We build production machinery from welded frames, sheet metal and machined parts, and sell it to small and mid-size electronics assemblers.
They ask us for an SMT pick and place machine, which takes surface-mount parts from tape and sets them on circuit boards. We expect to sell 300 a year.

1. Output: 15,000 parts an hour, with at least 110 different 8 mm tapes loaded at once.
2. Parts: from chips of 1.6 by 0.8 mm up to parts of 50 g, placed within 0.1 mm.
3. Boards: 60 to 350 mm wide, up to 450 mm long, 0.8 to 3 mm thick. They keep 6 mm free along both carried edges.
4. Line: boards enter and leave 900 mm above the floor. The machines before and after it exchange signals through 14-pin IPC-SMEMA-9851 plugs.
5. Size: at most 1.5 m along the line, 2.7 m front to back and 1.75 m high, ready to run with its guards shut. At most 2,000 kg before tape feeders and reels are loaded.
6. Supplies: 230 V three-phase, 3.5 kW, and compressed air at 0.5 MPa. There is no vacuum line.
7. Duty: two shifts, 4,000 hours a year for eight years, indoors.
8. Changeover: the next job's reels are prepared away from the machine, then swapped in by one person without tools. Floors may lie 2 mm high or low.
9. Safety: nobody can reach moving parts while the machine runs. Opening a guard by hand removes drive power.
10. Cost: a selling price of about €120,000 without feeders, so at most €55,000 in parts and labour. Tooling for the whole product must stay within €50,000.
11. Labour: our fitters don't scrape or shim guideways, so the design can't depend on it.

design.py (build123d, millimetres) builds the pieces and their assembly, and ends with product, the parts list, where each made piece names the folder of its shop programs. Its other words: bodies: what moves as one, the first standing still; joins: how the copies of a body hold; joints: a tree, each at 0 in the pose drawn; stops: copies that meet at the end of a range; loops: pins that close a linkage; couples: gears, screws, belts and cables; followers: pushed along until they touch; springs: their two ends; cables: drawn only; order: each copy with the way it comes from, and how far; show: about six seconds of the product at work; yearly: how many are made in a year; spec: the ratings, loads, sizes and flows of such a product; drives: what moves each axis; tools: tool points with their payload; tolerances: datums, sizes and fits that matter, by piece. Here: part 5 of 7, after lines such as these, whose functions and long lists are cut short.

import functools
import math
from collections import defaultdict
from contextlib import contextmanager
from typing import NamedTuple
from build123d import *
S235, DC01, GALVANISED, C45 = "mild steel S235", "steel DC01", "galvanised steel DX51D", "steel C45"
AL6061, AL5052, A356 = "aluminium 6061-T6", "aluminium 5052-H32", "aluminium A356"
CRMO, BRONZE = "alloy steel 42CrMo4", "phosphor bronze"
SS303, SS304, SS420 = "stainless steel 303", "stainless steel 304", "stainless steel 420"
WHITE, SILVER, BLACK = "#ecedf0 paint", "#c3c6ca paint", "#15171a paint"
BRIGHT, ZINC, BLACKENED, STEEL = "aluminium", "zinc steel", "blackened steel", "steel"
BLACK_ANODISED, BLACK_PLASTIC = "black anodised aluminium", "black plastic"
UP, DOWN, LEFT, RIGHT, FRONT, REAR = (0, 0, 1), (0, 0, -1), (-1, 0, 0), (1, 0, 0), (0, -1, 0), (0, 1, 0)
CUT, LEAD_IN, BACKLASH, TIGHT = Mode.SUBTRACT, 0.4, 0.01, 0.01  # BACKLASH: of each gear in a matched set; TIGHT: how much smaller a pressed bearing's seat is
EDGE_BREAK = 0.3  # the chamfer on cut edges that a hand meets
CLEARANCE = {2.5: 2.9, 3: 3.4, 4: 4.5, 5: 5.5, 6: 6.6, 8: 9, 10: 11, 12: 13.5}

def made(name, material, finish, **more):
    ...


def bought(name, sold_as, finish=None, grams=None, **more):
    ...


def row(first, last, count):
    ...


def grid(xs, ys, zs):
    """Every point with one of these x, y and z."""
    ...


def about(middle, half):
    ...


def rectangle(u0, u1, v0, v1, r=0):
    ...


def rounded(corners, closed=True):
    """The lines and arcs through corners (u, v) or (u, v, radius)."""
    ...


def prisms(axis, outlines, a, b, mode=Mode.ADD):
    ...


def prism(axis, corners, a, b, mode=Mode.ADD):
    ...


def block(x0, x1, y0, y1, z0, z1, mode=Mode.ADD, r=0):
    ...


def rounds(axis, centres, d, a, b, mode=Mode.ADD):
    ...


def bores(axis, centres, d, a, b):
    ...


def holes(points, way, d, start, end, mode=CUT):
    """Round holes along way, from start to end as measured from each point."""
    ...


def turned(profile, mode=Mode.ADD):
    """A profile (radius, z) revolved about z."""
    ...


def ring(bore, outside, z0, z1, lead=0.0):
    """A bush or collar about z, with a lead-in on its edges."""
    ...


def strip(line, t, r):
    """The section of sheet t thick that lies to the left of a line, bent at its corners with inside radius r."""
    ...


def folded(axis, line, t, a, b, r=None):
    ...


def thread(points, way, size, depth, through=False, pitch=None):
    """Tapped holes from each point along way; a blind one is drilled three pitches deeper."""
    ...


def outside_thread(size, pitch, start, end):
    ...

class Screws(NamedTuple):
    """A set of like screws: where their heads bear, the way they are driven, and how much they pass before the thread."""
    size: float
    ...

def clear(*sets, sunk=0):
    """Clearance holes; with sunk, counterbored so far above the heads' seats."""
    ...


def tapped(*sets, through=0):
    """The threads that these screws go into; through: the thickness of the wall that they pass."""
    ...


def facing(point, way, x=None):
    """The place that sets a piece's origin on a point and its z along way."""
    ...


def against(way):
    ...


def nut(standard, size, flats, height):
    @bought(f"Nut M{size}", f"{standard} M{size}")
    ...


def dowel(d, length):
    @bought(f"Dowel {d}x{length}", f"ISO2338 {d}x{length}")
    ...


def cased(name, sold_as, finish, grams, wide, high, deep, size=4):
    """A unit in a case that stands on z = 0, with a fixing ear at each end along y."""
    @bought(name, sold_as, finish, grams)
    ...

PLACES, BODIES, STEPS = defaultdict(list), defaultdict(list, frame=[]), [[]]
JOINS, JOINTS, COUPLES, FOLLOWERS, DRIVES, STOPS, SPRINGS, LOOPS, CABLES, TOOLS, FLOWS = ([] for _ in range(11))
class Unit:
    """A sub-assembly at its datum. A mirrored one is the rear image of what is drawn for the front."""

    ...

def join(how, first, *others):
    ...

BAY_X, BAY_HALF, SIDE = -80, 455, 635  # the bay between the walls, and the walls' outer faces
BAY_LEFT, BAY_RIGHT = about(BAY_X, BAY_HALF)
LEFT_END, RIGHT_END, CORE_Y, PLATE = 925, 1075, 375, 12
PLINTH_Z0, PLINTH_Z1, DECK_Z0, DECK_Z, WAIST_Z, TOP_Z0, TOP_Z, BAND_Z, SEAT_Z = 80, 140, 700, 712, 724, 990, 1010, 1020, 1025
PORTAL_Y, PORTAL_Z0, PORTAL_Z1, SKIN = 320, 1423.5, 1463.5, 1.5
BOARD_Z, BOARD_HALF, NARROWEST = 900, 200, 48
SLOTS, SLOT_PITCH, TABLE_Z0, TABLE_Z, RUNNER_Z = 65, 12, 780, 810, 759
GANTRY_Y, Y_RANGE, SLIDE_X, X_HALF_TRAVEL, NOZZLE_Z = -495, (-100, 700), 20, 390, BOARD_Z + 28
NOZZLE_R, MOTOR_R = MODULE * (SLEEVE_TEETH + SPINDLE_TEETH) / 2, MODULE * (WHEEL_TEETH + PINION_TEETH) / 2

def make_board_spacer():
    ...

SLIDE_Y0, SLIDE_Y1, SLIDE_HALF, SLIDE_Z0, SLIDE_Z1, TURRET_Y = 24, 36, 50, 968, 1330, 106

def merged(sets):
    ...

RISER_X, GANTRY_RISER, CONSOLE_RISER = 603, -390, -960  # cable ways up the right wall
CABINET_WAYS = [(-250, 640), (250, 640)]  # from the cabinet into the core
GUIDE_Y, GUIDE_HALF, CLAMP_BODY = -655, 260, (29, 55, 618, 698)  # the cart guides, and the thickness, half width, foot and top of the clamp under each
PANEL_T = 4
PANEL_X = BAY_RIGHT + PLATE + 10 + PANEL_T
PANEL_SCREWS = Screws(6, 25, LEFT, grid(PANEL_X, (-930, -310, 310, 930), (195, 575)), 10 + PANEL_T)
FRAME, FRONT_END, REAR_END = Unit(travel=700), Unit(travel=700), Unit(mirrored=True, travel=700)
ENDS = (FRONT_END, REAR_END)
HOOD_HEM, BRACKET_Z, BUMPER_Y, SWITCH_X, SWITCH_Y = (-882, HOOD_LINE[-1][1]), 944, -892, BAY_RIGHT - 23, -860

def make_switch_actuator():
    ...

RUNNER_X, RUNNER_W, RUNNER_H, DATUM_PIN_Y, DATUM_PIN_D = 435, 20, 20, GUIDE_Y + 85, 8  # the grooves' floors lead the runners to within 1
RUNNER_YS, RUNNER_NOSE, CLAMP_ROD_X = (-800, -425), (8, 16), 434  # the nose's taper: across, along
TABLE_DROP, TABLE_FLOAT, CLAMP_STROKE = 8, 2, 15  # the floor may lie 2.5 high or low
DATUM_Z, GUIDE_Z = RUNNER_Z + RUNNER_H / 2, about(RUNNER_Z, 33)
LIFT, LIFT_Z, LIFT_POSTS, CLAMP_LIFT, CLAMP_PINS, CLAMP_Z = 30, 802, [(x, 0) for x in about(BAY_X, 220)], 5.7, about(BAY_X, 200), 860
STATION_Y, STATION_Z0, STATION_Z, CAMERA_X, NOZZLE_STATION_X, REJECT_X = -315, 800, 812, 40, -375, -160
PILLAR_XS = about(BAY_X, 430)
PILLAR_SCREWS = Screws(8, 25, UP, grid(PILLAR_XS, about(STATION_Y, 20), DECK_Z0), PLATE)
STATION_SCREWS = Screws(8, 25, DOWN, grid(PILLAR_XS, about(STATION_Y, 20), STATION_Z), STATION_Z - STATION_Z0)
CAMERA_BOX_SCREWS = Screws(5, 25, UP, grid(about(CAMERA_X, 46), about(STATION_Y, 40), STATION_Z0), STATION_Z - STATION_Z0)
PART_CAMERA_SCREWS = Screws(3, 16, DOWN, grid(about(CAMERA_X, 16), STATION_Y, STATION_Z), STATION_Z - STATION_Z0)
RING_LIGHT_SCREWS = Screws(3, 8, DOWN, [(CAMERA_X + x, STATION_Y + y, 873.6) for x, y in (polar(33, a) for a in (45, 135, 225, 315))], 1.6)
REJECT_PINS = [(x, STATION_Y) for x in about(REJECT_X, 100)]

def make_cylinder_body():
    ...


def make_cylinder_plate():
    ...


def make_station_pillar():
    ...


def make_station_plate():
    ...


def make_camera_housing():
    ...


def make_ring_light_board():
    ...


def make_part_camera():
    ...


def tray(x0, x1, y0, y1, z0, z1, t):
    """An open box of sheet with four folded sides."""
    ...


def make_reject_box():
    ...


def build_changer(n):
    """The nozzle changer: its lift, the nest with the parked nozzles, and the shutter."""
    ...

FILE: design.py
def build_stations(e, n):
    e.put(make_station_pillar, *[Pos(x, 0) for x in PILLAR_XS])
    e.screw(PILLAR_SCREWS, travel=150)
    with e.group(f"stations {n}"):
        plate = e.put(make_station_plate)
        e.put(make_part_camera, way=DOWN)
        e.screw(PART_CAMERA_SCREWS)
        e.put(make_camera_housing)
        e.put(make_ring_light_board, Pos(CAMERA_X, STATION_Y, 872))
        e.screw(CAMERA_BOX_SCREWS, RING_LIGHT_SCREWS)
        join("press", plate, *e.put(dowel(6, 20), *[Pos(*at, STATION_Z0) for at in REJECT_PINS]))
        build_changer(n)
    e.screw(STATION_SCREWS)
    join("rests", e.put(make_reject_box), plate)
    e.put(make_tape_chute, IN_BAY, even="x")
    e.screw(CHUTE_SCREWS)


# ================================================================ feeder cart and its dock: x = 0 in the middle of the bay
CART_IN, CART_OUT, TABLE_HALF, CART_SKIN, CART_Z0, CART_NOSE = 413, 423, 403, 2, 25, -1130
TABLE_Y0, TABLE_Y1, STOP_WALL_Y, STOP_WALL_Z, GUARD_Z, PICK_Y = -790, -400, -380, 898, 942, GANTRY_Y + TURRET_Y - NOZZLE_R
SLOT_XS, SLOT_W, SLOT_DEPTH, FEEDER_PIN_Z, FEEDER_SLOTS = row(*about(0, (SLOTS - 1) * SLOT_PITCH / 2), SLOTS), 6, 5, 880, (4, 5)
# The part's top in its tape, the empty tapes' way over the stop wall, the feeders' contacts and their latches
PICK_Z, TAPE_GAP, CONTACT_Z, CONTACT_WAY_X, LATCH_Y = BOARD_Z + 1, 8, 837, CART_IN - 22, -775
# Blanks fill the table on both sides of the feeders, until less than one blank's width is left
BLANK_W = 20
BLANK_XS = [x + k * (BLANK_W + 0.1) for x, count in ((11 - TABLE_HALF, 2), (SLOT_XS[FEEDER_SLOTS[-1] - 1] + 17, 36)) for k in range(count)]
STEP_Y0, STEP_Y1, STEP_Z0, STEP_Z1, TOE_W, TOE_T, CASTOR_X, CASTOR_Y = -1200, -1105, 130, 150, 60, 20, 270, -1152
TRAY_Z, TIE_YS, TIE_Z, ROLLER, REEL_RODS = 430, (-1080, -715, -460), 160, (-520, 40), [(-912, 648), (-1060, 480), (-960, 462)]
HANDLE_X, HANDLE_D, HANDLE_WALL, HANDLE_R, GRIP_LENGTH = CART_OUT + CART_SKIN + 12.5, 25, 2, 100, 115
HANDLE_LINE = [(-1110, 230), (-1110, 515, HANDLE_R), (-1185, 670, HANDLE_R), (-1140, 872)]
GUARD_BAR, LOCK, LOCK_STROKE, CUTTER_Z, CUTTER_STROKE = (-768, 932), (-405, 175), 16, 600, 30
IN_BAY = Pos(BAY_X, 0)
CHEEK_OUT, CROSS_Y0, PANEL_TIE_Z, SLEEVE_YS, SLEEVE_D = CART_IN - TABLE_FLOAT, TABLE_Y0 - TABLE_FLOAT - 1, 705, (-770, -450), 14
BOX_HALF, BOX_Y0, BOX_Y1, BOX_Z0, BOX_PLAY, BOX_SENSED_Z = 380, -1108, TIE_YS[2] + 10, TIE_Z + 10, 1.5, 300
CUTTER_XS = about(0, 240)  # two cylinders on one valve, so that tapes at one end do not rack the blade


def pairs(size, length, x, spots, grip, inward=True, head="Cap"):
    """Screws along x at both sides of the cart: the left set and the right set."""
    return [Screws(size, length, (-s if inward else s, 0, 0), [(s * x, y, z) for y, z in spots], grip, head) for s in (-1, 1)]


TIE_SCREWS = pairs(8, 25, CART_OUT, [(y, TIE_Z) for y in TIE_YS[1:]], 10)
PANEL_TIE_SCREWS = pairs(8, 25, CART_OUT, [(CROSS_Y0 + 10, PANEL_TIE_Z)], 10)
FRONT_TIE_SCREWS = pairs(8, 25, CART_OUT + CART_SKIN, [(TIE_YS[0], TIE_Z)], 10 + CART_SKIN, head="Button")
CROSS_MEMBER_SCREWS = pairs(6, 25, CART_OUT, [(CROSS_Y0 + 6, z) for z in (395, 476)], 10)
SIDE_BOX_SCREWS = pairs(5, 10, CART_OUT + CART_SKIN, [(y, z) for y in (-945, -1040) for z in (60, 340)], CART_SKIN, head="Button")
WING_SCREWS = pairs(5, 10, CART_OUT + CART_SKIN, [(-915, 415), (-1020, 415)], CART_SKIN, head="Button")
REEL_ROD_SCREWS = pairs(6, 16, CART_OUT + CART_SKIN, REEL_RODS, CART_SKIN, head="Button")
HANDLE_SCREWS = pairs(8, 35, HANDLE_X + HANDLE_D / 2, [(HANDLE_LINE[0][0], z) for z in (260, 412)], HANDLE_D + CART_SKIN, head="Button")
RUNNER_SCREWS = pairs(8, 35, TABLE_HALF, [(y, RUNNER_Z) for y in SLEEVE_YS], RUNNER_X - RUNNER_W / 2 - TABLE_HALF, False)
TABLE_SCREWS = pairs(6, 20, CHEEK_OUT, [(y, TABLE_Z0 + 15) for y in (-750, -595, -440)], CHEEK_OUT - TABLE_HALF)
GUARD_BAR_SCREWS = pairs(5, 16, CHEEK_OUT, [GUARD_BAR], CHEEK_OUT - TABLE_HALF, head="Button")
TOE_SCREWS = Screws(5, 30, REAR, grid(about(0, CART_OUT - 5), CART_NOSE - TOE_T, (45, 95)), TOE_T, "Button")
CASTOR_SCREWS = Screws(8, 20, UP, grid([x + d for x in about(0, CASTOR_X) for d in (-40, 40)], about(CASTOR_Y, 30), STEP_Z0 - 4), 4)
TRAY_SCREWS = Screws(5, 12, DOWN, grid(about(0, CART_OUT - 5), (-1000, -1090), TRAY_Z + 2), 2, "Button")
BACK_PANEL_SCREWS = Screws(4, 10, REAR, grid(row(-360, 360, 3), CROSS_Y0 - SKIN, (486, PANEL_TIE_Z)), SKIN, "Button")
STOP_WALL_SCREWS = Screws(6, 30, FRONT, grid(row(-354, 354, 4), STOP_WALL_Y - 7, TABLE_Z0 + 12), 13)
GUARD_SCREWS = Screws(4, 10, DOWN, grid(about(0, CHEEK_OUT - 4), (-880, -800), GUARD_Z + 2), 2, "Button")
PULL_SCREWS = Screws(4, 8, FRONT, grid((-48, 48), BOX_Y0 + 1.2, 300), 1.2, "Button")
BOX_ACTUATOR_SCREWS = Screws(4, 8, REAR, grid((-10, 10), BOX_Y1 - 1.2, BOX_SENSED_Z), 1.2, "Button")
CART_ACTUATOR_SCREWS = Screws(4, 25, REAR, grid((-10, 10), TIE_YS[2] - 10, TIE_Z), 20)
PLUG_SCREWS = Screws(4, 30, LEFT, grid(-CART_IN + 22, (-440, -425), LOCK[1] - 22), 22)
CONTACT_RAIL_SCREWS = Screws(4, 12, FRONT, grid(row(-354, 354, 3), STOP_WALL_Y - 4.5, CONTACT_Z), 5.5)
CHUTE_SCREWS = Screws(4, 8, REAR, grid((-395, 395), STATION_Y - 51, STATION_Z - 6), 1, "Button").moved(IN_BAY)
# on the bulkhead
make_bay_switch = cased("Bay switch", "coded safety switch 24 V, two channels, on within 8 mm, off beyond 15, long case", "#b02a22 plastic", 90, 30, 36, 58)
BAY_SWITCH_PLACES = [facing((BAY_X, -CORE_Y, z), FRONT, UP) for z in (TIE_Z, BOX_SENSED_Z)]  # for the cart, and for its scrap box
BAY_SWITCH_SCREWS = merged([make_bay_switch.screws(10).moved(at) for at in BAY_SWITCH_PLACES])
LOCK_SCREWS = Screws(5, 60, REAR, grid(370, -CORE_Y - 50, about(LOCK[1], 14)), 50).moved(IN_BAY)
DOCK_X, DOCK_HALF = -386, 22  # the socket stands clear of the cart's side, with all its play in the guides
DOCK_SCREWS = Screws(4, 45, REAR, grid(about(DOCK_X, 15), -CORE_Y - 35, LOCK[1] - 22), 35).moved(IN_BAY)
CUTTER_BED_SCREWS = Screws(6, 30, FRONT, grid(row(-360, 360, 4), PLATE - CORE_Y, CUTTER_Z - 36), PLATE).moved(IN_BAY)

CUTTER_CYLINDER_SCREWS = Screws(8, 25, FRONT, grid([x + d for x in CUTTER_XS for d in (-50, 50)], PLATE - CORE_Y, about(CUTTER_Z, 16)), PLATE).moved(IN_BAY)
CUTTER_FACE = -CORE_Y - (LIFT_Z - DECK_Z)
BLADE_BAR_SCREWS = Screws(6, 25, REAR, grid([x + d for x in CUTTER_XS for d in (-45, 45)], CUTTER_FACE - 12, about(CUTTER_Z, 14)), 12)
BLADE_Z, BLADE_T, BLADE_HALF, FIXED_EDGE = CUTTER_Z - 26, 4, 400, CUTTER_FACE - 56
BLADE_GAP, BED_HALF, RAKE, BED_Z0, GIB_X, GIB_YS = 0.03, 428, 18, BLADE_Z - BLADE_T - 12, BLADE_HALF - 8, (FIXED_EDGE + 1, FIXED_EDGE + 65)
# The moving edge is a shallow V, which shears the tapes a few at a time with 230 N; its horns always lie on the fixed blade.
MOVING_EDGE = [(x, FIXED_EDGE + y) for x, y in ((-BLADE_HALF, -6), (9 - BLADE_HALF, CUTTER_STROKE - 2 - RAKE), (0, CUTTER_STROKE - 2),
                                                (BLADE_HALF - 9, CUTTER_STROKE - 2 - RAKE), (BLADE_HALF, -6))]
# The baffle and the scrap duct shut the blades in; the duct ends in a slot that passes no hand
BAFFLE_TOP, RIB_YS, RIB_Z0 = 720, about(FIXED_EDGE - 27, 6), BED_Z0 - 50
SCRAP_FRONT, SCRAP_BACK, SCRAP_SLOT, SCRAP_LIP, SCRAP_Z0, SCRAP_Z1 = RIB_YS[0] - 1, -CORE_Y - 22, 18, 12, 388, BED_Z0 - 2
SCRAP_HALVES = BOX_HALF - 10, GIB_X + 6  # over the box, and under the bed
SCRAP_DUCT_SCREWS = Screws(4, 8, REAR, grid(row(-300, 300, 3), SCRAP_FRONT, RIB_Z0 + 24), 1, "Button")
BAFFLE_SCREWS = Screws(4, 8, REAR, grid((-300, 300), FIXED_EDGE - 41, BLADE_Z - BLADE_T - 6), 1, "Button")
FIXED_BLADE_SCREWS = Screws(5, 25, DOWN, grid(row(-360, 360, 7), FIXED_EDGE - 27, BLADE_Z), BLADE_Z - BED_Z0, "Button")
GIB_SCREWS = Screws(5, 20, UP, grid(about(0, BED_HALF - 12), about(sum(GIB_YS) / 2, 22), BED_Z0), 12)
MOVING_BLADE_SCREWS = Screws(4, 12, UP, grid(row(-360, 360, 4), CUTTER_FACE - 6, BLADE_Z + BLADE_GAP), BLADE_T, "Button")


@made("Cart side", S235, ZINC)
def make_cart_side():
    outline = [(CART_NOSE, CART_Z0), (CART_NOSE, TRAY_Z), (-860, TRAY_Z, 10), (-860, 570, 20), (-810, 630, 20), (-810, TABLE_Z0, 5), (-420, TABLE_Z0, 5), (-420, 730, 10),
               (-690, 660, 40), (-690, 110, 40), (-530, 110, 30), (-490, 200, 10), (-CORE_Y, 200, 5), (-CORE_Y, CART_Z0, 5)]
    with BuildPart() as p:
        prism("x", outline, CART_IN, CART_OUT)
        prism("x", rectangle(-1010, -790, 100, 310, 30), CART_IN, CART_OUT, CUT)
        prism("x", rectangle(*about(LOCK[0], 8.4), *about(LOCK[1], 11), 8), CART_IN, CART_OUT, CUT)  # for the lock's bolt
        thread([(CART_IN, *ROLLER)], RIGHT, 10, 10, through=True)
        slots = [rectangle(*about(y, SLEEVE_D / 2 + TABLE_FLOAT), RUNNER_Z - TABLE_DROP - SLEEVE_D / 2, RUNNER_Z + 4 + SLEEVE_D / 2, SLEEVE_D / 2) for y in SLEEVE_YS]
        prisms("x", slots, CART_IN, CART_OUT, CUT)  # the table hangs in them while the cart is out
        clear(TIE_SCREWS[1], FRONT_TIE_SCREWS[1], PANEL_TIE_SCREWS[1], CROSS_MEMBER_SCREWS[1])
        tapped(SIDE_BOX_SCREWS[1], WING_SCREWS[1], HANDLE_SCREWS[1], PLUG_SCREWS.moved(Pos(CART_IN + CART_OUT, 0)), through=10)
        tapped(*[s._replace(points=s.points[2:]) for s in (TOE_SCREWS, TRAY_SCREWS)])
    return p.part


@made("Cart tie", S235, ZINC)
def make_cart_tie():
    with BuildPart() as p:
        prism("x", rectangle(*about(TIE_YS[2], 10), *about(TIE_Z, 10)), -CART_IN, CART_IN)
        tapped(*[s._replace(points=s.points[1:]) for s in TIE_SCREWS])
        clear(CART_ACTUATOR_SCREWS)
    return p.part


@made("Panel tie", S235, ZINC)
def make_panel_tie():
    with BuildPart() as p:
        prism("x", rectangle(CROSS_Y0, CROSS_Y0 + 20, *about(PANEL_TIE_Z, 10)), -CART_IN, CART_IN)
        tapped(*PANEL_TIE_SCREWS, BACK_PANEL_SCREWS._replace(points=BACK_PANEL_SCREWS.points[1::2]))
    return p.part


BOX_GUIDE_T, BOX_GUIDE_H, BOX_GUIDE_R = 3, 25, 3  # flat bar with rounded edges, and the inside radius of its bends
BOX_GUIDE_SIDE = [(BOX_HALF + BOX_PLAY + 8, BOX_Y0 - 14), (BOX_HALF + BOX_PLAY, BOX_Y0 + 16), (BOX_HALF + BOX_PLAY, BOX_Y1)]
BOX_GUIDE_LINE = [(-x, y) for x, y in BOX_GUIDE_SIDE] + BOX_GUIDE_SIDE[::-1]


@made("Box guide", S235, ZINC)
def make_box_guide():
    with BuildPart() as p:  # it leads the scrap box in along both sides, and stops it
        folded("z", BOX_GUIDE_LINE, BOX_GUIDE_T, BOX_Z0, BOX_Z0 + BOX_GUIDE_H, BOX_GUIDE_R)
        fillet([e for e in p.edges().filter_by(Plane.XY) if not math.isclose(e.length, BOX_GUIDE_T)], EDGE_BREAK)
    return p.part


@made("Cross member", S235, WHITE)
def make_cross_member():
    with BuildPart() as p:
        block(-CART_IN, CART_IN, CROSS_Y0, CROSS_Y0 + 12, 376, 496)
        tapped(*CROSS_MEMBER_SCREWS)
        tapped(BACK_PANEL_SCREWS._replace(points=BACK_PANEL_SCREWS.points[::2]), through=12)
    return p.part


@made("Step", S235, WHITE)
def make_step():
    half = CART_OUT + CART_SKIN - TOE_W
    with BuildPart() as p:
        block(-half, half, STEP_Y0, STEP_Y1, STEP_Z0, STEP_Z1, r=1)
        tapped(CASTOR_SCREWS, through=STEP_Z1 - STEP_Z0)
    return p.part


@made("Toe", S235, WHITE)
def make_toe():
    x = CART_OUT + CART_SKIN
    with BuildPart() as p:
        prism("y", [(x - TOE_W, CART_Z0, 3), (x, CART_Z0, 3), (x, STEP_Z1, TOE_W - 5), (x - TOE_W, STEP_Z1)], CART_NOSE - TOE_T, CART_NOSE)
        clear(TOE_SCREWS._replace(points=TOE_SCREWS.points[2:]))
    return p.part


def side_box(k):
    s, x, y = 2 * k - 1, CART_OUT + CART_SKIN, CART_NOSE - 2 * CART_SKIN
    line = [(s * x, -928), (s * x, y), (s * (x - 40), y)]
    with BuildPart() as p:
        folded("z", line[::-s], CART_SKIN, STEP_Z1 + 2, 235)
        block(s * CART_OUT, s * x, CART_NOSE + 2, -928, 20, 365)
        clear(SIDE_BOX_SCREWS[k], FRONT_TIE_SCREWS[k], HANDLE_SCREWS[k])
    return p.part


@made("Left side box", GALVANISED, ZINC)
def make_left_side_box():
    return side_box(0)


@made("Right side box", GALVANISED, ZINC)
def make_right_side_box():
    return side_box(1)


@made("Wing", SS304, "stainless steel")
def make_wing():
    with BuildPart() as p:
        prism("x", [(-895, 668, 6), (-925, 664, 20), (-1190, 475, 10), (-1190, 425, 10), (CART_NOSE, 392, 10), (-895, 400, 3)], CART_OUT, CART_OUT + CART_SKIN)
        clear(WING_SCREWS[1], REEL_ROD_SCREWS[1], HANDLE_SCREWS[1])
    return p.part


@made("Reel rod", S235, BLACKENED)
def make_reel_rod():
    with BuildPart() as p:
        rounds("x", [(0, 0)], 20, -CART_OUT, CART_OUT)
        tapped(*pairs(6, 16, CART_OUT + CART_SKIN, [(0, 0)], CART_SKIN))
    return p.part


@made("Reel tray", GALVANISED, "#8f9b9f paint")
def make_reel_tray():
    with BuildPart() as p:
        folded("x", [(-900, TRAY_Z + 2), (-1160, TRAY_Z + 2), (-1160, 392)], 2, 0.5 - CART_OUT, CART_OUT - 0.5)
        prisms("z", [rectangle(x0, x1, -1130, -1075, 12) for x0, x1 in ((-385, -275), (-190, 10), (110, 220))], TRAY_Z, TRAY_Z + 2, CUT)
        prisms("z", [rectangle(s * (CART_OUT - 5) - 2.75, s * (CART_OUT - 5) + 2.75, *about(y, 2.75), 2.7) for s in (-1, 1) for y in (-1000, -1090)], TRAY_Z, TRAY_Z + 2, CUT)
    return p.part


BOX_WALL, BOX_Z1 = 1.2, 368


@made("Scrap box", DC01, BLACK)
def make_scrap_box():
    edges = ((BOX_HALF, BOX_Y0 + 2 * BOX_WALL), (BOX_HALF - 2 * BOX_WALL, BOX_Y0))
    with BuildPart() as p:
        tray(-BOX_HALF, BOX_HALF, BOX_Y0, BOX_Y1, BOX_Z0, BOX_Z1, BOX_WALL)
        corners = [[(s * x, y), (s * x, y + EDGE_BREAK), (s * (x - EDGE_BREAK), y)] for x, y in edges for s in (-1, 1)]
        prisms("z", corners, BOX_Z0 + 2 * BOX_WALL, BOX_Z1, CUT)  # chamfers on the front corners, beside the hand that pulls it
        clear(PULL_SCREWS, BOX_ACTUATOR_SCREWS)
    return p.part


@bought("Box pull", "bow handle 96, two M4 threads", BLACK_PLASTIC, 25, material="PA6")
def make_box_pull():
    with BuildPart() as p:
        prism("z", [(-55, -1108), (-55, -1132, 8), (55, -1132, 8), (55, -1108), (41, -1108), (41, -1124, 4), (-41, -1124, 4), (-41, -1108)], 293, 307)
        tapped(PULL_SCREWS)
    return p.part


@made("Back panel", SS304, "#59606a stainless steel")
def make_back_panel():
    with BuildPart() as p:
        prism("y", rectangle(3 - TABLE_HALF, TABLE_HALF - 3, 476, TABLE_Z - SLOT_DEPTH - TABLE_DROP - 1, 3), CROSS_Y0 - SKIN, CROSS_Y0)
        clear(BACK_PANEL_SCREWS)
    return p.part


@made("Feeder table", AL6061, "#4b4a45 anodised aluminium")
def make_feeder_table():
    with BuildPart() as p:
        block(-TABLE_HALF, TABLE_HALF, TABLE_Y0, TABLE_Y1, TABLE_Z0, TABLE_Z)
        prisms("y", [rectangle(*about(x, SLOT_W / 2), TABLE_Z - SLOT_DEPTH, TABLE_Z) for x in SLOT_XS], TABLE_Y0, TABLE_Y1, CUT)
        block(-TABLE_HALF, TABLE_HALF, *about(LATCH_Y, SLOT_W / 2), TABLE_Z - SLOT_DEPTH - 3, TABLE_Z, CUT)  # groove for the feeders' latches
        tapped(*TABLE_SCREWS, STOP_WALL_SCREWS)
    return p.part


@made("Stop wall", AL6061, BLACK_ANODISED)
def make_stop_wall():
    with BuildPart() as p:
        block(-TABLE_HALF, TABLE_HALF, TABLE_Y1, STOP_WALL_Y, TABLE_Z0, STOP_WALL_Z - TAPE_GAP)
        bores("y", [(x, FEEDER_PIN_Z) for x in SLOT_XS], 6, TABLE_Y1, STOP_WALL_Y)
        block(-TABLE_HALF, TABLE_HALF, TABLE_Y1, TABLE_Y1 + 10, *about(CONTACT_Z, 12), CUT)
        bores("z", [(x, TABLE_Y1 + 6) for x in about(0, CONTACT_WAY_X)], 7, TABLE_Z0, CONTACT_Z)  # ways for the contact rail's cable
        clear(STOP_WALL_SCREWS, CONTACT_RAIL_SCREWS, sunk=7)
    return p.part


@bought("Contact rail", "contact rail for 65 feeders, sprung contacts for 24 V 10 A and bus", BLACK_PLASTIC, 320)
def make_contact_rail():
    with BuildPart() as p:
        block(1 - TABLE_HALF, TABLE_HALF - 1, TABLE_Y1, TABLE_Y1 + 10, *about(CONTACT_Z, 11.8))
        tapped(CONTACT_RAIL_SCREWS, through=10)
    return p.part


@made("Table cheek", AL6061, BLACK_ANODISED)
def make_table_cheek():
    with BuildPart() as p:
        prism("x", [(TABLE_Y1, 735, 5), (TABLE_Y1, STOP_WALL_Z, 5), (-600, STOP_WALL_Z, 40), (-750, GUARD_Z, 10), (-900, GUARD_Z, 2), (-900, 922, 5), (-800, 820, 20), (-800, 735, 5)], TABLE_HALF, CHEEK_OUT)
        clear(TABLE_SCREWS[1], GUARD_BAR_SCREWS[1], RUNNER_SCREWS[1])
        tapped(GUARD_SCREWS._replace(points=GUARD_SCREWS.points[2:]))
    return p.part


@made("Feeder guard", DC01, BLACK)
def make_feeder_guard():
    with BuildPart() as p:
        folded("x", [(-780, GUARD_Z + 2), (-903, GUARD_Z + 2), (-903, GUARD_Z - 14)], 2, -CART_IN - 1, CART_IN + 1)
        clear(GUARD_SCREWS)
    return p.part


@made("Guard bar", SS304, "stainless steel")
def make_guard_bar():
    with BuildPart() as p:
        rounds("x", [GUARD_BAR], 12, -TABLE_HALF, TABLE_HALF)
        tapped(*GUARD_BAR_SCREWS)
    return p.part


@made("Slot blank", S235, ZINC)
def make_slot_blank():
    y, top = LATCH_Y - 2.5, GUARD_Z + 6
    with BuildPart() as p:  # it stands in the latches' groove, between guard and guard bar, and is lifted out by its lip
        folded("x", [(y + 19.5, top), (y, top), (y, TABLE_Z - SLOT_DEPTH - 3)], 3, *about(0, BLANK_W / 2))
    return p.part


@made("Runner", S235, ZINC)
def make_runner():
    (x0, x1), (y0, y1), (taper, nose) = about(RUNNER_X, RUNNER_W / 2), RUNNER_YS, RUNNER_NOSE
    with BuildPart() as p:  # the left guide's pin goes into the hole, the right one's into the cross groove
        prism("z", [(x0, y0), (x1, y0), (x1, y1 - nose), (x1 - taper, y1), (x0 + taper, y1), (x0, y1 - nose)], DATUM_Z - RUNNER_H, DATUM_Z)
        bores("z", [(RUNNER_X, DATUM_PIN_Y)], DATUM_PIN_D + 0.02, DATUM_Z - RUNNER_H, DATUM_Z)
        block(x0, x1, *about(2 * GUIDE_Y - DATUM_PIN_Y, DATUM_PIN_D / 2 + 0.02), DATUM_Z - 6, DATUM_Z, CUT)
        tapped(RUNNER_SCREWS[1], through=RUNNER_W)
    return p.part


@bought("Table sleeve", "round spacer 8.4 x 14 x 14, steel", ZINC)
def make_table_sleeve():
    with BuildPart() as p:
        ring(8.4, SLEEVE_D, 0, RUNNER_X - RUNNER_W / 2 - CHEEK_OUT)
    return p.part


@made("Cart handle", S235, "#8d9294 paint")
def make_cart_handle():
    path = Wire([Plane.YZ * e for e in rounded(HANDLE_LINE, closed=False)])
    with BuildPart() as p:
        with BuildSketch(Plane((0, *HANDLE_LINE[0]), z_dir=UP)):
            Circle(HANDLE_D / 2)
            Circle(HANDLE_D / 2 - HANDLE_WALL, mode=CUT)
        sweep(path=path)
        bores("x", [(y, z) for _, y, z in HANDLE_SCREWS[0].points], CLEARANCE[8], -HANDLE_D, HANDLE_D)
    return p.part


@bought("Handle grip", "push-on hand grip for 25 mm tube", "black rubber", 50, material="TPE")
def make_handle_grip():
    with BuildPart() as p:
        turned([(12.2, -GRIP_LENGTH), (16, -GRIP_LENGTH), (16, 4, 4), (0, 4), (0, 0), (12.2, 0)])
    return p.part


@made("Handle core", S235, ZINC)
def make_handle_core():
    y, z = HANDLE_LINE[0]
    with BuildPart() as p:  # it fills the tube where the screws clamp it and the bending is worst
        rounds("z", [(0, y)], HANDLE_D - 2 * HANDLE_WALL - 0.36, z, z + 240)
        bores("x", [(y, z) for _, y, z in HANDLE_SCREWS[0].points], CLEARANCE[8], -HANDLE_D, HANDLE_D)
    return p.part


CASTOR, CART_ROLLER = "swivel castor 100, 130 high, plate 100 x 80, 150 kg", "guide wheel 80 x 25 on ball bearings, with M10 stud"
CASTOR_TRAIL = -20


@bought("Castor fork", CASTOR, ZINC)
def make_castor_fork():
    with BuildPart() as p:
        block(-50, 50, -40, 40, STEP_Z0 - 4, STEP_Z0, r=8)
        ring(0, 60, 108, STEP_Z0 - 4)
        for x in (-21, 18):
            prism("x", [(22, 110), (-22, 110), (CASTOR_TRAIL - 14, 38, 12), (CASTOR_TRAIL + 14, 38, 12)], x, x + 3)
        rounds("x", [(CASTOR_TRAIL, 50)], 12, -25, 25)
        holes(grid((-40, 40), (-30, 30), STEP_Z0), DOWN, CLEARANCE[8], 0, 4)
    return p.part


@bought("Castor wheel", CASTOR, "#2c2a28 plastic", material="PA6")
def make_castor_wheel():
    with BuildPart() as p:
        side = [(6.04, 17.8), (13, 17.8), (13, 8), (38, 8), (38, 16), (50, 16, 7)]
        turned([(c[0], -c[1], *c[2:]) for c in side] + side[::-1])
    return p.part


@bought("Roller stud", CART_ROLLER, STEEL)
def make_roller_stud():
    with BuildPart() as p:
        turned([(0, -9), (5, -9), (5, 0), (8, 0), (8, 27.1), (11, 27.1), (11, 32), (0, 32)])
        outside_thread(10, 1.5, (0, 0, 0), (0, 0, -9))
    return p.part


@bought("Roller wheel", CART_ROLLER, "#2c2a28 plastic", material="PA6")
def make_roller_wheel():
    with BuildPart() as p:
        turned([(8.04, 0.1), (14, 0.1), (14, 2), (ROLLER[1], 2, 3), (ROLLER[1], 27, 3), (8.04, 27)])
    return p.part


@bought("Tape feeder", "electric tape feeder for 8 mm tape, 24 V, with latch and contacts", "#a9adb2 paint", 1100)
def make_tape_feeder():
    with BuildPart() as p:
        prism("x", [(TABLE_Y1, TABLE_Z), (TABLE_Y1, PICK_Z + 1), (-560, PICK_Z + 1), (-600, 918, 10), (-885, 918, 8), (-885, 850, 15), (-830, 840, 10), (-800, TABLE_Z)], -5.8, 5.8)
        block(0.05 - SLOT_W / 2, SLOT_W / 2 - 0.05, TABLE_Y0 + 5, TABLE_Y1, TABLE_Z - SLOT_DEPTH + 0.5, TABLE_Z)
        rounds("y", [(0, FEEDER_PIN_Z)], 5.96, TABLE_Y1, TABLE_Y1 + 12)
        block(-4, 4, *about(PICK_Y, 4), PICK_Z, PICK_Z + 1, CUT)  # pick window
    return p.part


CART_LOCK = "solenoid locking bolt 16, stroke 16, 24 V 12 W, with sensing switch"


@bought("Lock case", CART_LOCK, "#4a4d50 paint", 600)
def make_lock_case():
    with BuildPart() as p:
        block(330, CART_IN - 4, -CORE_Y - 50, -CORE_Y, *about(LOCK[1], 20))
        bores("x", [LOCK], 16.06, 350, CART_IN)
        clear(LOCK_SCREWS.moved(IN_BAY.inverse()))
    return p.part


@bought("Lock bolt", CART_LOCK, STEEL)
def make_lock_bolt():
    with BuildPart() as p:
        rounds("x", [LOCK], 16, 350 + LOCK_STROKE, CART_OUT + 2)
        chamfer(p.edges().sort_by(Axis.X)[-1], 2)
    return p.part


@bought("Dock socket", "self-aligning docking connector, 24 V 10 A and bus, socket", BLACK_PLASTIC, 70)
def make_dock_socket():
    with BuildPart() as p:
        block(*about(DOCK_X, DOCK_HALF), -CORE_Y - 35, -CORE_Y, LOCK[1] - 30, LOCK[1] + 20)
        clear(DOCK_SCREWS.moved(IN_BAY.inverse()), sunk=5)
    return p.part


@bought("Dock plug", "self-aligning docking connector, 24 V 10 A and bus, plug", BLACK_PLASTIC, 40)
def make_dock_plug():
    with BuildPart() as p:
        block(-CART_IN, -CART_IN + 22, -448, -CORE_Y - 40, LOCK[1] - 30, LOCK[1] + 20)
        block(-CART_IN + 6, -CART_IN + 22, -CORE_Y - 40, -CORE_Y - 35, LOCK[1] - 8, LOCK[1] + 16)
        clear(PLUG_SCREWS)
    return p.part


@made("Cutter bed", S235, ZINC)
def make_cutter_bed():
    with BuildPart() as p:
        block(-BED_HALF, BED_HALF, FIXED_EDGE - 40, -CORE_Y, BED_Z0, BED_Z0 + 12)
        block(-GIB_X, GIB_X, FIXED_EDGE - 4, -CORE_Y - 30, BED_Z0, BED_Z0 + 12, CUT, r=8)
        clear(FIXED_BLADE_SCREWS, GIB_SCREWS)
        tapped(CUTTER_BED_SCREWS.moved(IN_BAY.inverse()), BAFFLE_SCREWS)
    return p.part


@made("Cutter rib", S235, ZINC)
def make_cutter_rib():
    with BuildPart() as p:  # with it the fixed blade gives 0.013 under 100 N
        block(-BED_HALF, BED_HALF, *RIB_YS, RIB_Z0, BED_Z0)
        tapped(FIXED_BLADE_SCREWS)
        tapped(SCRAP_DUCT_SCREWS, through=RIB_YS[1] - RIB_YS[0])
    return p.part


@made("Blade gib", BRONZE, "bronze")
def make_blade_gib():
    with BuildPart() as p:  # on the fixed blade's own bed: it keeps the gap at the moving blade's end
        block(GIB_X, BED_HALF, *GIB_YS, BED_Z0 + 12, BLADE_Z + 8)
        block(GIB_X, BLADE_HALF + 0.3, *GIB_YS, BLADE_Z, BLADE_Z + BLADE_T + 2 * BLADE_GAP, CUT)
        tapped(GIB_SCREWS._replace(points=GIB_SCREWS.points[2:]), through=BLADE_T + 8)
    return p.part


@made("Fixed blade", "tool steel O1", STEEL)
def make_fixed_blade():
    with BuildPart() as p:
        prism("x", [(FIXED_EDGE - 34, BLADE_Z - BLADE_T), (FIXED_EDGE - BLADE_T, BLADE_Z - BLADE_T), (FIXED_EDGE, BLADE_Z), (FIXED_EDGE - 34, BLADE_Z)], -BLADE_HALF, BLADE_HALF)
        clear(FIXED_BLADE_SCREWS)
    return p.part


@made("Moving blade", "tool steel O1", STEEL)
def make_moving_blade():
    z = BLADE_Z + BLADE_GAP
    with BuildPart() as p:
        prism("z", [*MOVING_EDGE, (BLADE_HALF, CUTTER_FACE + 2), (-BLADE_HALF, CUTTER_FACE + 2)], z, z + BLADE_T)
        with BuildSketch(Plane.XY.offset(z)) as mouth:
            add(Face(Wire(rounded(MOVING_EDGE))))
        extrude(mouth.sketch, amount=BLADE_T + 1, dir=UP, taper=-45, mode=CUT)  # the bevel
        prisms("z", [rectangle(*about(x, 62), CUTTER_FACE - 0.5, CUTTER_FACE + 3) for x in CUTTER_XS], z, z + BLADE_T, CUT)
        clear(MOVING_BLADE_SCREWS)
    return p.part


@made("Blade bar", S235, ZINC)
def make_blade_bar():
    with BuildPart() as p:
        block(2 - GIB_X, GIB_X - 2, CUTTER_FACE - 12, CUTTER_FACE, BLADE_Z + BLADE_GAP + BLADE_T, BLADE_Z + BLADE_GAP + BLADE_T + 45)
        clear(BLADE_BAR_SCREWS)
        tapped(MOVING_BLADE_SCREWS)
    return p.part


@made("Tape chute", SS304, "stainless steel")
def make_tape_chute():
    with BuildPart() as p:
        back = STATION_Y - 50  # it turns the empty tapes down behind the stop wall, and leads them to the blades
        folded("x", [(FIXED_EDGE + 22, 632), (back, 770, 10), (back, STOP_WALL_Z, 14), (TABLE_Y1 + 4, STOP_WALL_Z)], 1, -BLADE_HALF, BLADE_HALF)
        clear(CHUTE_SCREWS.moved(IN_BAY.inverse()))
    return p.part


@made("Tape baffle", SS304, "stainless steel")
def make_tape_baffle():
    with BuildPart() as p:  # it drops the tapes along the fixed edge, and covers that blade
        wall, end, back = FIXED_EDGE - 1, BLADE_HALF + 2, -CORE_Y - 3
        folded("x", [(wall, BAFFLE_TOP), (wall, BLADE_Z + 10), (FIXED_EDGE - 41, BLADE_Z + 10), (FIXED_EDGE - 41, BLADE_Z - BLADE_T - 12)], 1, -BLADE_HALF, BLADE_HALF)
        folded("z", [(-end, back), (-end, wall), (end, wall), (end, back)], 1, BLADE_Z + 12, BAFFLE_TOP)
        folded("y", [(end, BLADE_Z - 1), (end, BLADE_Z + 10), (-end, BLADE_Z + 10), (-end, BLADE_Z - 1)], 1, FIXED_EDGE - 39, wall - 2)
        for s in (-1, 1):  # behind the gibs its ends come down to the bed
            block(s * (end - 1), s * end, GIB_YS[1] + 3, back, BLADE_Z - 1, BLADE_Z + 12)
        clear(BAFFLE_SCREWS)
    return p.part


def scrap_outline(inside):
    """The scrap duct seen from the front, so far inside the outer faces of its ends."""
    lean = (SCRAP_HALVES[1] - SCRAP_HALVES[0]) / (SCRAP_Z1 - SCRAP_Z0)
    foot, top = (half - inside * math.hypot(1, lean) for half in SCRAP_HALVES)
    side = [(foot - 20 * lean, SCRAP_Z0 - 20), (top + 20 * lean, SCRAP_Z1 + 20)]
    return side + [(-x, z) for x, z in side[::-1]]


@made("Scrap duct", SS304, "stainless steel")
def make_scrap_duct():
    (x0, z0), (x1, z1), *_ = scrap_outline(0)
    low, behind_rib, under_rib = SCRAP_Z0 + 4, RIB_YS[1] + 2, RIB_Z0 - 2
    with BuildPart() as p:  # its front, and its ends, which lean in to the box's width
        with BuildSketch(Plane((x0, SCRAP_FRONT, z0), x_dir=REAR, z_dir=(x1 - x0, 0, z1 - z0))):
            add(Face(Wire(rounded(strip([(0, 10), (0, 0), (200, 0)], 1, 1)))))
        extrude(amount=math.hypot(x1 - x0, z1 - z0))
        prism("x", [(SCRAP_FRONT, low), (RIB_YS[0] + SCRAP_SLOT + 20, low), (SCRAP_BACK + 17, SCRAP_Z1), (behind_rib, SCRAP_Z1), (behind_rib, under_rib), (SCRAP_FRONT, under_rib)],
              0, BED_HALF, Mode.INTERSECT)
        mirror(about=Plane.YZ)
        with BuildPart():
            folded("x", [(SCRAP_FRONT, RIB_Z0 + 34), (SCRAP_FRONT, SCRAP_Z0 + 1), (SCRAP_FRONT - SCRAP_LIP, SCRAP_Z0 + 1)], 1, -BED_HALF, BED_HALF)
            prism("y", scrap_outline(2), SCRAP_FRONT - SCRAP_LIP, SCRAP_BACK, Mode.INTERSECT)
        clear(SCRAP_DUCT_SCREWS)
    return p.part


@made("Scrap slide", SS304, "stainless steel")
def make_scrap_slide():
    foot, top = Vector(RIB_YS[0] + SCRAP_SLOT, SCRAP_Z0), Vector(SCRAP_BACK, SCRAP_Z1)
    lip = (top - foot).normalized().rotate(Axis.Z, -90) * SCRAP_LIP
    with BuildPart() as p:  # the duct's sloping back, welded between its ends
        folded("x", [(v.X, v.Y) for v in (top + lip, top, foot, foot + lip)], 1, -BED_HALF, BED_HALF)
        prism("y", scrap_outline(1), SCRAP_FRONT, -CORE_Y, Mode.INTERSECT)
    return p.part


def build_dock(n):
    """The tape cutter, the lock, the socket and the safety switches on a bulkhead."""
    e, u, blade, bolt = ENDS[n - 1], Unit(IN_BAY, n == 2, travel=300), f"blade {n}", f"lock bolt {n}"
    with u.group(f"cutter {n}", way=FRONT, travel=800):  # set to its gap on the bench
        u.put(make_cutter_bed, even="x")
        u.put(make_fixed_blade, even="x")
        u.put(make_cutter_rib, way=DOWN, even="x")
        u.screw(FIXED_BLADE_SCREWS)
        with u.group(f"moving blade {n}"):
            u.put(make_blade_bar, body=blade, even="x")
            for x in CUTTER_XS:
                cylinder = u.pair((make_cylinder_body, make_cylinder_plate), facing((x, -CORE_Y, CUTTER_Z), FRONT, UP), "frame", blade, way=REAR)
            u.put(make_moving_blade, way=DOWN, body=blade, even="x")
            u.screw(BLADE_BAR_SCREWS, MOVING_BLADE_SCREWS, body=blade)
        u.put(make_blade_gib, way=RIGHT)
        u.put(make_blade_gib, Pos(0, sum(GIB_YS)) * Rot(0, 0, 180), way=LEFT)
        u.screw(GIB_SCREWS)
    u.put(make_tape_baffle, even="x")
    with u.group(f"scrap duct {n}", way=DOWN, travel=60):
        join("weld", u.put(make_scrap_duct, even="x"), u.put(make_scrap_slide, even="x"))
    u.screw(BAFFLE_SCREWS, SCRAP_DUCT_SCREWS)
    lock = u.pair((make_lock_case, make_lock_bolt), Location(), "frame", bolt, way=FRONT, even="z")
    u.put(make_dock_socket, way=FRONT, even="x")
    e.put(make_bay_switch, *BAY_SWITCH_PLACES, way=FRONT)
    e.screw(CUTTER_BED_SCREWS, CUTTER_CYLINDER_SCREWS, LOCK_SCREWS, DOCK_SCREWS, BAY_SWITCH_SCREWS, travel=100)
    u.joint(f"cutter {n}", "slide", "frame", blade, (CUTTER_XS[1], -CORE_Y - 40, CUTTER_Z), FRONT, (0, CUTTER_STROKE))
    u.joint(f"cart lock {n}", "slide", "frame", bolt, (390, *LOCK), LEFT, (0, LOCK_STROKE))
    DRIVES.append({"joint": f"cutter {n}", "by": list(cylinder), "rated": 400, "peak": 400, "speed": 100, "brake": False})
    DRIVES.append({"joint": f"cart lock {n}", "by": list(lock), "rated": 10, "peak": 25, "speed": 100, "brake": False})
    return lock[1]


def actuator_at(z):
    """The place of a switch's actuator on the cart's inner end."""
    return facing((0, BOX_Y1, z), REAR, RIGHT) * Pos(1 - SWITCH_X, -BUMPER_Y, -HOOD_HEM[1] - 2)

def build_cart(n, bolt):
    cart, pallet, clamps = f"cart {n}", f"feeder table {n}", [f"table clamp {n}.{k}" for k in (1, 2)]
    u, to_left = Unit(IN_BAY * Rot(0, 0, 180 * (n - 1)), body=cart, travel=300), lambda x0, x1: Pos(-x0 - x1, 0)
    lowered = {bolt: [-LOCK_STROKE, 0, 0], **{BODIES[clamp][0]: [0, 0, -CLAMP_STROKE] for clamp in clamps}}
    with u.group(cart, way=FRONT, travel=900, path=[[0, 0, -TABLE_DROP], u.way((0, -900, 0))], aside=lowered):
        u.put(make_cross_member)
        sides = [u.put(make_cart_side, at, way=way) for at, way in ((to_left(CART_IN, CART_OUT), LEFT), (Location(), RIGHT))]
        with u.group(f"box rack {n}", way=FRONT, travel=800):
            ties = u.put(make_cart_tie, *[Pos(0, y - TIE_YS[2]) for y in TIE_YS])
            join("weld", u.put(make_box_guide), *ties)
            u.put(make_switch_actuator, actuator_at(TIE_Z), way=REAR)
            u.screw(CART_ACTUATOR_SCREWS)
        u.put(make_panel_tie)
        u.screw(*CROSS_MEMBER_SCREWS, *TIE_SCREWS, *PANEL_TIE_SCREWS)
        for k, (s, make) in enumerate(((-1, make_left_side_box), (1, make_right_side_box))):
            wheel, outward = f"roller {n}.{k + 1}", (s, 0, 0)
            u.put(make, way=outward)
            u.put(make_wing, Location() if k else to_left(CART_OUT, CART_OUT + CART_SKIN), way=outward)
            u.pair((make_roller_stud, make_roller_wheel), facing((s * CART_IN, *ROLLER), against(outward)), cart, wheel, way=against(outward), travel=60)
            u.joint(wheel, "hinge", cart, wheel, (s * (CART_IN - 14), *ROLLER), RIGHT)
        u.screw(*SIDE_BOX_SCREWS, *FRONT_TIE_SCREWS, *WING_SCREWS)
        with u.group(f"step {n}", way=FRONT):
            join("weld", u.put(make_step), u.put(make_toe, Pos(0, 2 * CART_NOSE - TOE_T) * Rot(0, 0, 180), way=LEFT), u.put(make_toe, way=RIGHT))
            for k, x in enumerate(about(0, CASTOR_X), 1):
                axle, wheel = (x, CASTOR_Y + CASTOR_TRAIL, 50), f"castor {n}.{k}"
                u.put(make_castor_fork, Pos(x, CASTOR_Y), way=DOWN)
                u.put(make_castor_wheel, facing(axle, RIGHT), body=wheel, along=True)
                u.joint(wheel, "hinge", cart, wheel, axle, RIGHT)
            u.screw(CASTOR_SCREWS)
        u.screw(TOE_SCREWS, travel=100)
        u.body = pallet
        with u.group(f"table {n}"):
            table = u.put(make_feeder_table)
            u.put(make_stop_wall, way=REAR)
            u.put(make_contact_rail, way=FRONT, travel=60)
            u.put(make_table_cheek, to_left(TABLE_HALF, CHEEK_OUT), way=LEFT)
            u.put(make_table_cheek, way=RIGHT)
            u.put(make_guard_bar)
            u.put(make_feeder_guard)
            u.screw(STOP_WALL_SCREWS, CONTACT_RAIL_SCREWS, *TABLE_SCREWS, *GUARD_BAR_SCREWS, GUARD_SCREWS)
        for s in (-1, 1):
            sleeves = u.put(make_table_sleeve, *[facing((s * CHEEK_OUT, y, RUNNER_Z), (s, 0, 0)) for y in SLEEVE_YS], way=(s, 0, 0))
        runners = u.put(make_runner, Pos(-2 * RUNNER_X, 0), Location())
        u.screw(*RUNNER_SCREWS)
        u.body = cart
        u.put(make_back_panel, way=FRONT)
        u.put(make_reel_tray, way=FRONT)
        u.screw(BACK_PANEL_SCREWS, TRAY_SCREWS)
        u.put(make_reel_rod, *[Pos(0, y, z) for y, z in REEL_RODS], way=(0, -1, 1))
        tip, before = Vector(0, *HANDLE_LINE[-1]), Vector(0, *HANDLE_LINE[-2][:2])
        for s in (-1, 1):
            handle = u.put(make_cart_handle, Pos(s * HANDLE_X, 0), way=(s, 0, 0))
            join("press", handle, u.put(make_handle_grip, facing(tip + (s * HANDLE_X, 0, 0), tip - before), way=tuple((tip - before).normalized()), travel=140))
            u.put(make_handle_core, Pos(s * HANDLE_X, 0), way=DOWN, travel=250)
        u.screw(*REEL_ROD_SCREWS, *HANDLE_SCREWS)
        plug = Unit(IN_BAY, n == 2, cart)
        plug.put(make_dock_plug, way=REAR, travel=60, even="x")
        plug.screw(PLUG_SCREWS)
        with u.group(f"scrap box {n}", way=FRONT, travel=800):
            box = u.put(make_scrap_box)
            u.put(make_box_pull, way=FRONT)
            u.put(make_switch_actuator, actuator_at(BOX_SENSED_Z), way=REAR)
            u.screw(PULL_SCREWS, BOX_ACTUATOR_SCREWS)
        join("rests", box, *ties)
        for slot in FEEDER_SLOTS:
            join("rests", u.put(make_tape_feeder, Pos(SLOT_XS[slot - 1], 0), way=FRONT, travel=420, body=pallet), table)
        for x in BLANK_XS:
            join("rests", u.put(make_slot_blank, Pos(x, 0), travel=160, body=pallet), table)
    u.joint(cart, "slide", "frame", cart, (CART_OUT + 6, -720, RUNNER_Z), FRONT, (0, 600), comes_out=True, after={f"cart lock {n}": LOCK_STROKE, **dict.fromkeys(clamps, -CLAMP_STROKE)})
    u.joint(pallet, "slide", cart, pallet, (CART_IN + 5, SLEEVE_YS[0], RUNNER_Z), UP, (-TABLE_DROP, 0))
    FOLLOWERS.append({"joint": pallet, "between": [runners[0], BODIES[clamps[0]][0]], "toward": -1})
    STOPS.append({"joint": pallet, "at": -TABLE_DROP, "between": [sleeves[0], sides[1]]})
    STOPS.append({"joint": cart, "at": 0, "between": [sides[0], f"Bulkhead-{n}"]})


# ================================================================ electrical cabinet and air supply: all
PANEL_Y, PANEL_Z, SHELF_TOP = (280, 960), (170, 600), PLINTH_Z1 + 6
IO_BOARD, EARTH_BAR, PANEL_STUDS, DOOR_STUD = (-385, 480), (-150, 300), ((-320, 270), (305, 270)), (-60, 300)

make_breaker = cased("Circuit breaker", "circuit breaker 3-pole 400 V 16 A", "#d8d8d2 plastic", 350, 54, 90, 75)
make_filter = cased("Mains filter", "three-phase mains filter 250 V 20 A", ZINC, 900, 60, 150, 90)
make_contactor = cased("Contactor", "safety contactor 3-pole 25 A with mirror contact, coil 24 V", "#8f9294 plastic", 500, 45, 85, 95)
make_safety_relay = cased("Safety relay", "two-channel safety relay 24 V with eight input pairs and contactor feedback", "#f2c814 plastic", 300, 45, 100, 115)
make_supply = cased("Power supply", "power supply 230 V to 24 V 30 A 720 W, with eight electronically fused outputs", BRIGHT, 1500, 85, 125, 130)
make_computer = cased("Computer", "industrial computer 24 V 90 W with motion and vision cards", "#30343a paint", 3500, 260, 150, 90)
make_y_amplifier = cased("Y amplifier", "servo amplifier 200 V 2 kW, 11 A rated, 33 A peak, with dynamic brake", "#30343a plastic", 2100, 85, 170, 195)
make_x_amplifier = cased("X amplifier", "servo amplifier 200 V 400 W, 2.8 A rated, 9 A peak, with dynamic brake", "#30343a plastic", 1000, 40, 170, 170)
make_head_amplifier = cased("Head amplifier", "three-axis servo amplifier 200 V 3 x 100 W, 1 A rated, 3 A peak", "#30343a plastic", 1900, 85, 170, 180)
make_stepper_driver = cased("Stepper driver", "three-axis closed-loop stepper driver 24 V 3 A", BLACK_PLASTIC, 450, 75, 120, 40)
make_vacuum_pump = cased("Vacuum pump", "dry vacuum pump 230 V 200 W, 80 L/min, with thermal cut-out", "#5b7f95 paint", 9000, 170, 300, 200, 6)
make_regulator = cased("Air regulator", "filter regulator 0.5 MPa with gauge, pressure switch and safety dump valve 24 V", "#c9ccd0 paint", 450, 60, 70, 150)
make_valve_block = cased("Valve block", "valve terminal of nine 5/2 solenoid valves 24 V 1 W, 4 and 6 mm tube, with bus node and 32 sensor inputs", "#c9ccd0 paint", 1600, 70, 240, 60)
make_line_interface = cased("Line interface", "SMEMA line interface 24 V 3 W, with bus node, two relay contacts, two inputs and two 14-pin sockets", "#c9ccd0 paint", 300, 50, 100, 45)
make_earth_bar = cased("Earth bar", "brass earth bar with eight screw terminals for 10 mm2", "brass", 180, 15, 100, 14, 6)


def on_panel(y, z):
    return facing((PANEL_X, y, z), RIGHT, REAR)


POWER_UNITS = [(make_breaker, (-885, 480)), (make_filter, (-790, 480)), (make_contactor, (-700, 480)), (make_contactor, (-700, 290)),
               (make_safety_relay, (-620, 480)), (make_supply, (-530, 480)), (make_computer, (-500, 275))]
DRIVE_UNITS = [(make, (y + 270 * k, 380)) for k in (0, 1) for make, y in ((make_y_amplifier, 370), (make_x_amplifier, 455), (make_head_amplifier, 545))] + [(make_stepper_driver, (910, 380))]
REGULATOR, VALVE_BLOCK, PUMP, LINE_INTERFACE = (180, -150), (20, 0), (-280, 0), (180, 100)
CORE_UNITS = [(make, Pos(*at, SHELF_TOP), 8) for make, at in ((make_regulator, REGULATOR), (make_valve_block, VALVE_BLOCK), (make_vacuum_pump, PUMP),
                                                              (make_line_interface, LINE_INTERFACE))]
IO_HOLES = grid((-74, 0, 74), (-44, 44), 6.6)
IO_BOARD_SCREWS = Screws(3, 10, DOWN, IO_HOLES, 6.6).moved(on_panel(*IO_BOARD))
ON_FRAME = facing((BAY_RIGHT + PLATE, *EARTH_BAR), RIGHT, UP)
EARTH_BAR_SCREWS = make_earth_bar.screws(12).moved(ON_FRAME)


def panel(y0, y1, units, *sets):
    with BuildPart() as p:
        prism("x", rectangle(y0, y1, *PANEL_Z, 5), PANEL_X - PANEL_T, PANEL_X)
        clear(PANEL_SCREWS)
        tapped(*[make.screws(8).moved(on_panel(*at)) for make, at in units], *sets, through=PANEL_T)
    return p.part


@made("Power panel", GALVANISED, ZINC)
def make_power_panel():
    return panel(-PANEL_Y[1], -PANEL_Y[0], POWER_UNITS, IO_BOARD_SCREWS)


@made("Drive panel", GALVANISED, ZINC)
def make_drive_panel():
    return panel(*PANEL_Y, DRIVE_UNITS)


@made("IO board", "FR4", "green plastic")
def make_io_board():
    with BuildPart() as p:
        block(-80, 80, -50, 50, 0, 1.6, r=2)
        bores("z", [c[:2] for c in IO_HOLES], 3.2, 0, 1.6)
    return p.part


@bought("Panel spacer", "round spacer 6.4 x 14 x 10, steel", ZINC)
def make_panel_spacer():
    with BuildPart() as p:
        ring(6.4, 14, 0, 10)
    return p.part


@bought("Earth lug", "ring lug M6 for 4 mm2 earth wire", "brass", 2, material="copper")
def make_earth_lug():
    with BuildPart() as p:
        rounds("z", [(0, 0)], 12, 0, 1)
        block(-3, 3, 5.5, 20, 0, 1)
        block(-3, 3, 10, 20, 1, 6)
        bores("z", [(0, 0)], 6.4, 0, 1)
    return p.part


@bought("Toothed washer", "toothed lock washer DIN 6798 A6.4", ZINC)
def make_toothed_washer():
    with BuildPart() as p:
        ring(6.4, 11, 0, 0.7)
    return p.part


STUD_FLANGE = 0.8


@bought("Earth stud", "flanged weld stud ISO 13918 PT M6 x 12", "copper", material=S235)
def make_earth_stud():
    with BuildPart() as p:
        turned([(0, 0), (3.75, 0), (3.75, STUD_FLANGE), (3, STUD_FLANGE), (3, 11.4), (2.4, 12), (0, 12)])
        outside_thread(6, 1, (0, 0, STUD_FLANGE), (0, 0, 12))
    return p.part


def earth_stud(u, sheet, spot, way):
    """A stud welded to a sheet; on its flange a toothed washer, the lug pointing up, and a nut."""
    at = facing(spot, way, Vector(UP).cross(Vector(way)))
    join("weld", sheet, u.put(make_earth_stud, at, way=way, travel=40))
    for make, z in ((make_toothed_washer, 0), (make_earth_lug, 0.7), (nut("ISO4032", 6, 10, 5.2), 1.7)):
        u.put(make, at * Pos(0, 0, STUD_FLANGE + z), way=way, travel=40, even="x")


def build_core():
    u = Unit(travel=200)
    for make, at, length in CORE_UNITS:
        u.put(make, at)
        u.screw(make.screws(length).moved(at), travel=200)


def build_cabinet():
    u = Unit(travel=300)
    u.put(make_earth_bar, ON_FRAME, way=RIGHT)  # on a spot that is left bare
    u.screw(EARTH_BAR_SCREWS)
    u.put(make_panel_spacer, *[facing((BAY_RIGHT + PLATE, y, z), RIGHT) for _, y, z in PANEL_SCREWS.points], way=RIGHT)
    for name, plate, stud, units in zip(("power panel", "drive panel"), (make_power_panel, make_drive_panel), PANEL_STUDS, (POWER_UNITS, DRIVE_UNITS)):
        with u.group(name, way=RIGHT):
            earth_stud(u, u.put(plate), (PANEL_X, *stud), RIGHT)
            for make, at in units:
                u.put(make, on_panel(*at), way=RIGHT)
            u.screw(merged([make.screws(8).moved(on_panel(*at)) for make, at in units]))
            if plate is make_power_panel:
                u.put(make_board_spacer, *[facing((PANEL_X, y, z), RIGHT) for _, y, z in IO_BOARD_SCREWS.points], way=RIGHT)
                u.put(make_io_board, on_panel(*IO_BOARD) * Pos(0, 0, 5), way=RIGHT)
                u.screw(IO_BOARD_SCREWS)
    u.screw(PANEL_SCREWS)


# ================================================================ cables and hoses: but for the carriers
# The ties and ducts that hold them every 200 mm, and the plugs of the bought units, are left out
IO_PLUGS = ["supply", "computer", "front console", "rear console", "sensors", "lamps", "lights", "docks"]
IO_PLUG_XS, IO_PLUG_Y, LIGHT_PLUG = row(-63, 63, len(IO_PLUGS)), 32, (36, 0)
HEAD_PLUGS = {"slide": (15, 17), "solenoid": (-4, 17), "side camera": (-18, 17), "blow valve": (-29, 6), "vacuum sensor": (-28, -5)}
WAY_Y, WAY_Z = CABINET_WAYS[0]


def lay(d, finish, *points):
    FRAME.cable(d, finish, ("frame", *points))


def terminal(make, x, side=1, copy=0, y=0):
    """The first point of a cable on a unit's top (side 1) or bottom (-1), x off the panel."""
    at = [spot for unit, spot in POWER_UNITS + DRIVE_UNITS if unit is make][copy]
    return PANEL_X + x, at[0] + y, at[1] + side * make.size[1] / 2


def plug(name, x):
    """The first two points of a cable from a plug of the IO board."""
    y, z = IO_BOARD[0] + IO_PLUG_XS[IO_PLUGS.index(name)], IO_BOARD[1] + IO_PLUG_Y
    return [(PANEL_X + 6.6, y, z), (PANEL_X + x, y, z)]


def run(start, z, y):
    """From a terminal or plug to a height, and along the cabinet."""
    points = start if isinstance(start, list) else [start]
    x, y0, _ = points[-1]
    return [*points, (x, y0, z), (x, y, z)]


def link(d, finish, start, end, z):
    end = end if isinstance(end, list) else [end]
    lay(d, finish, *run(start, z, end[-1][1]), *end[::-1])


def to_riser(start, z, y, x=RISER_X):
    return [*run(start, z, y), (x, y, z)]


def to_core(start, side, y=0, z=0):
    """Through the front (side 1) or rear (-1) way into the core; gives the points, and the way's y and z."""
    return run(start, WAY_Z + z, side * WAY_Y + y), side * WAY_Y + y, WAY_Z + z
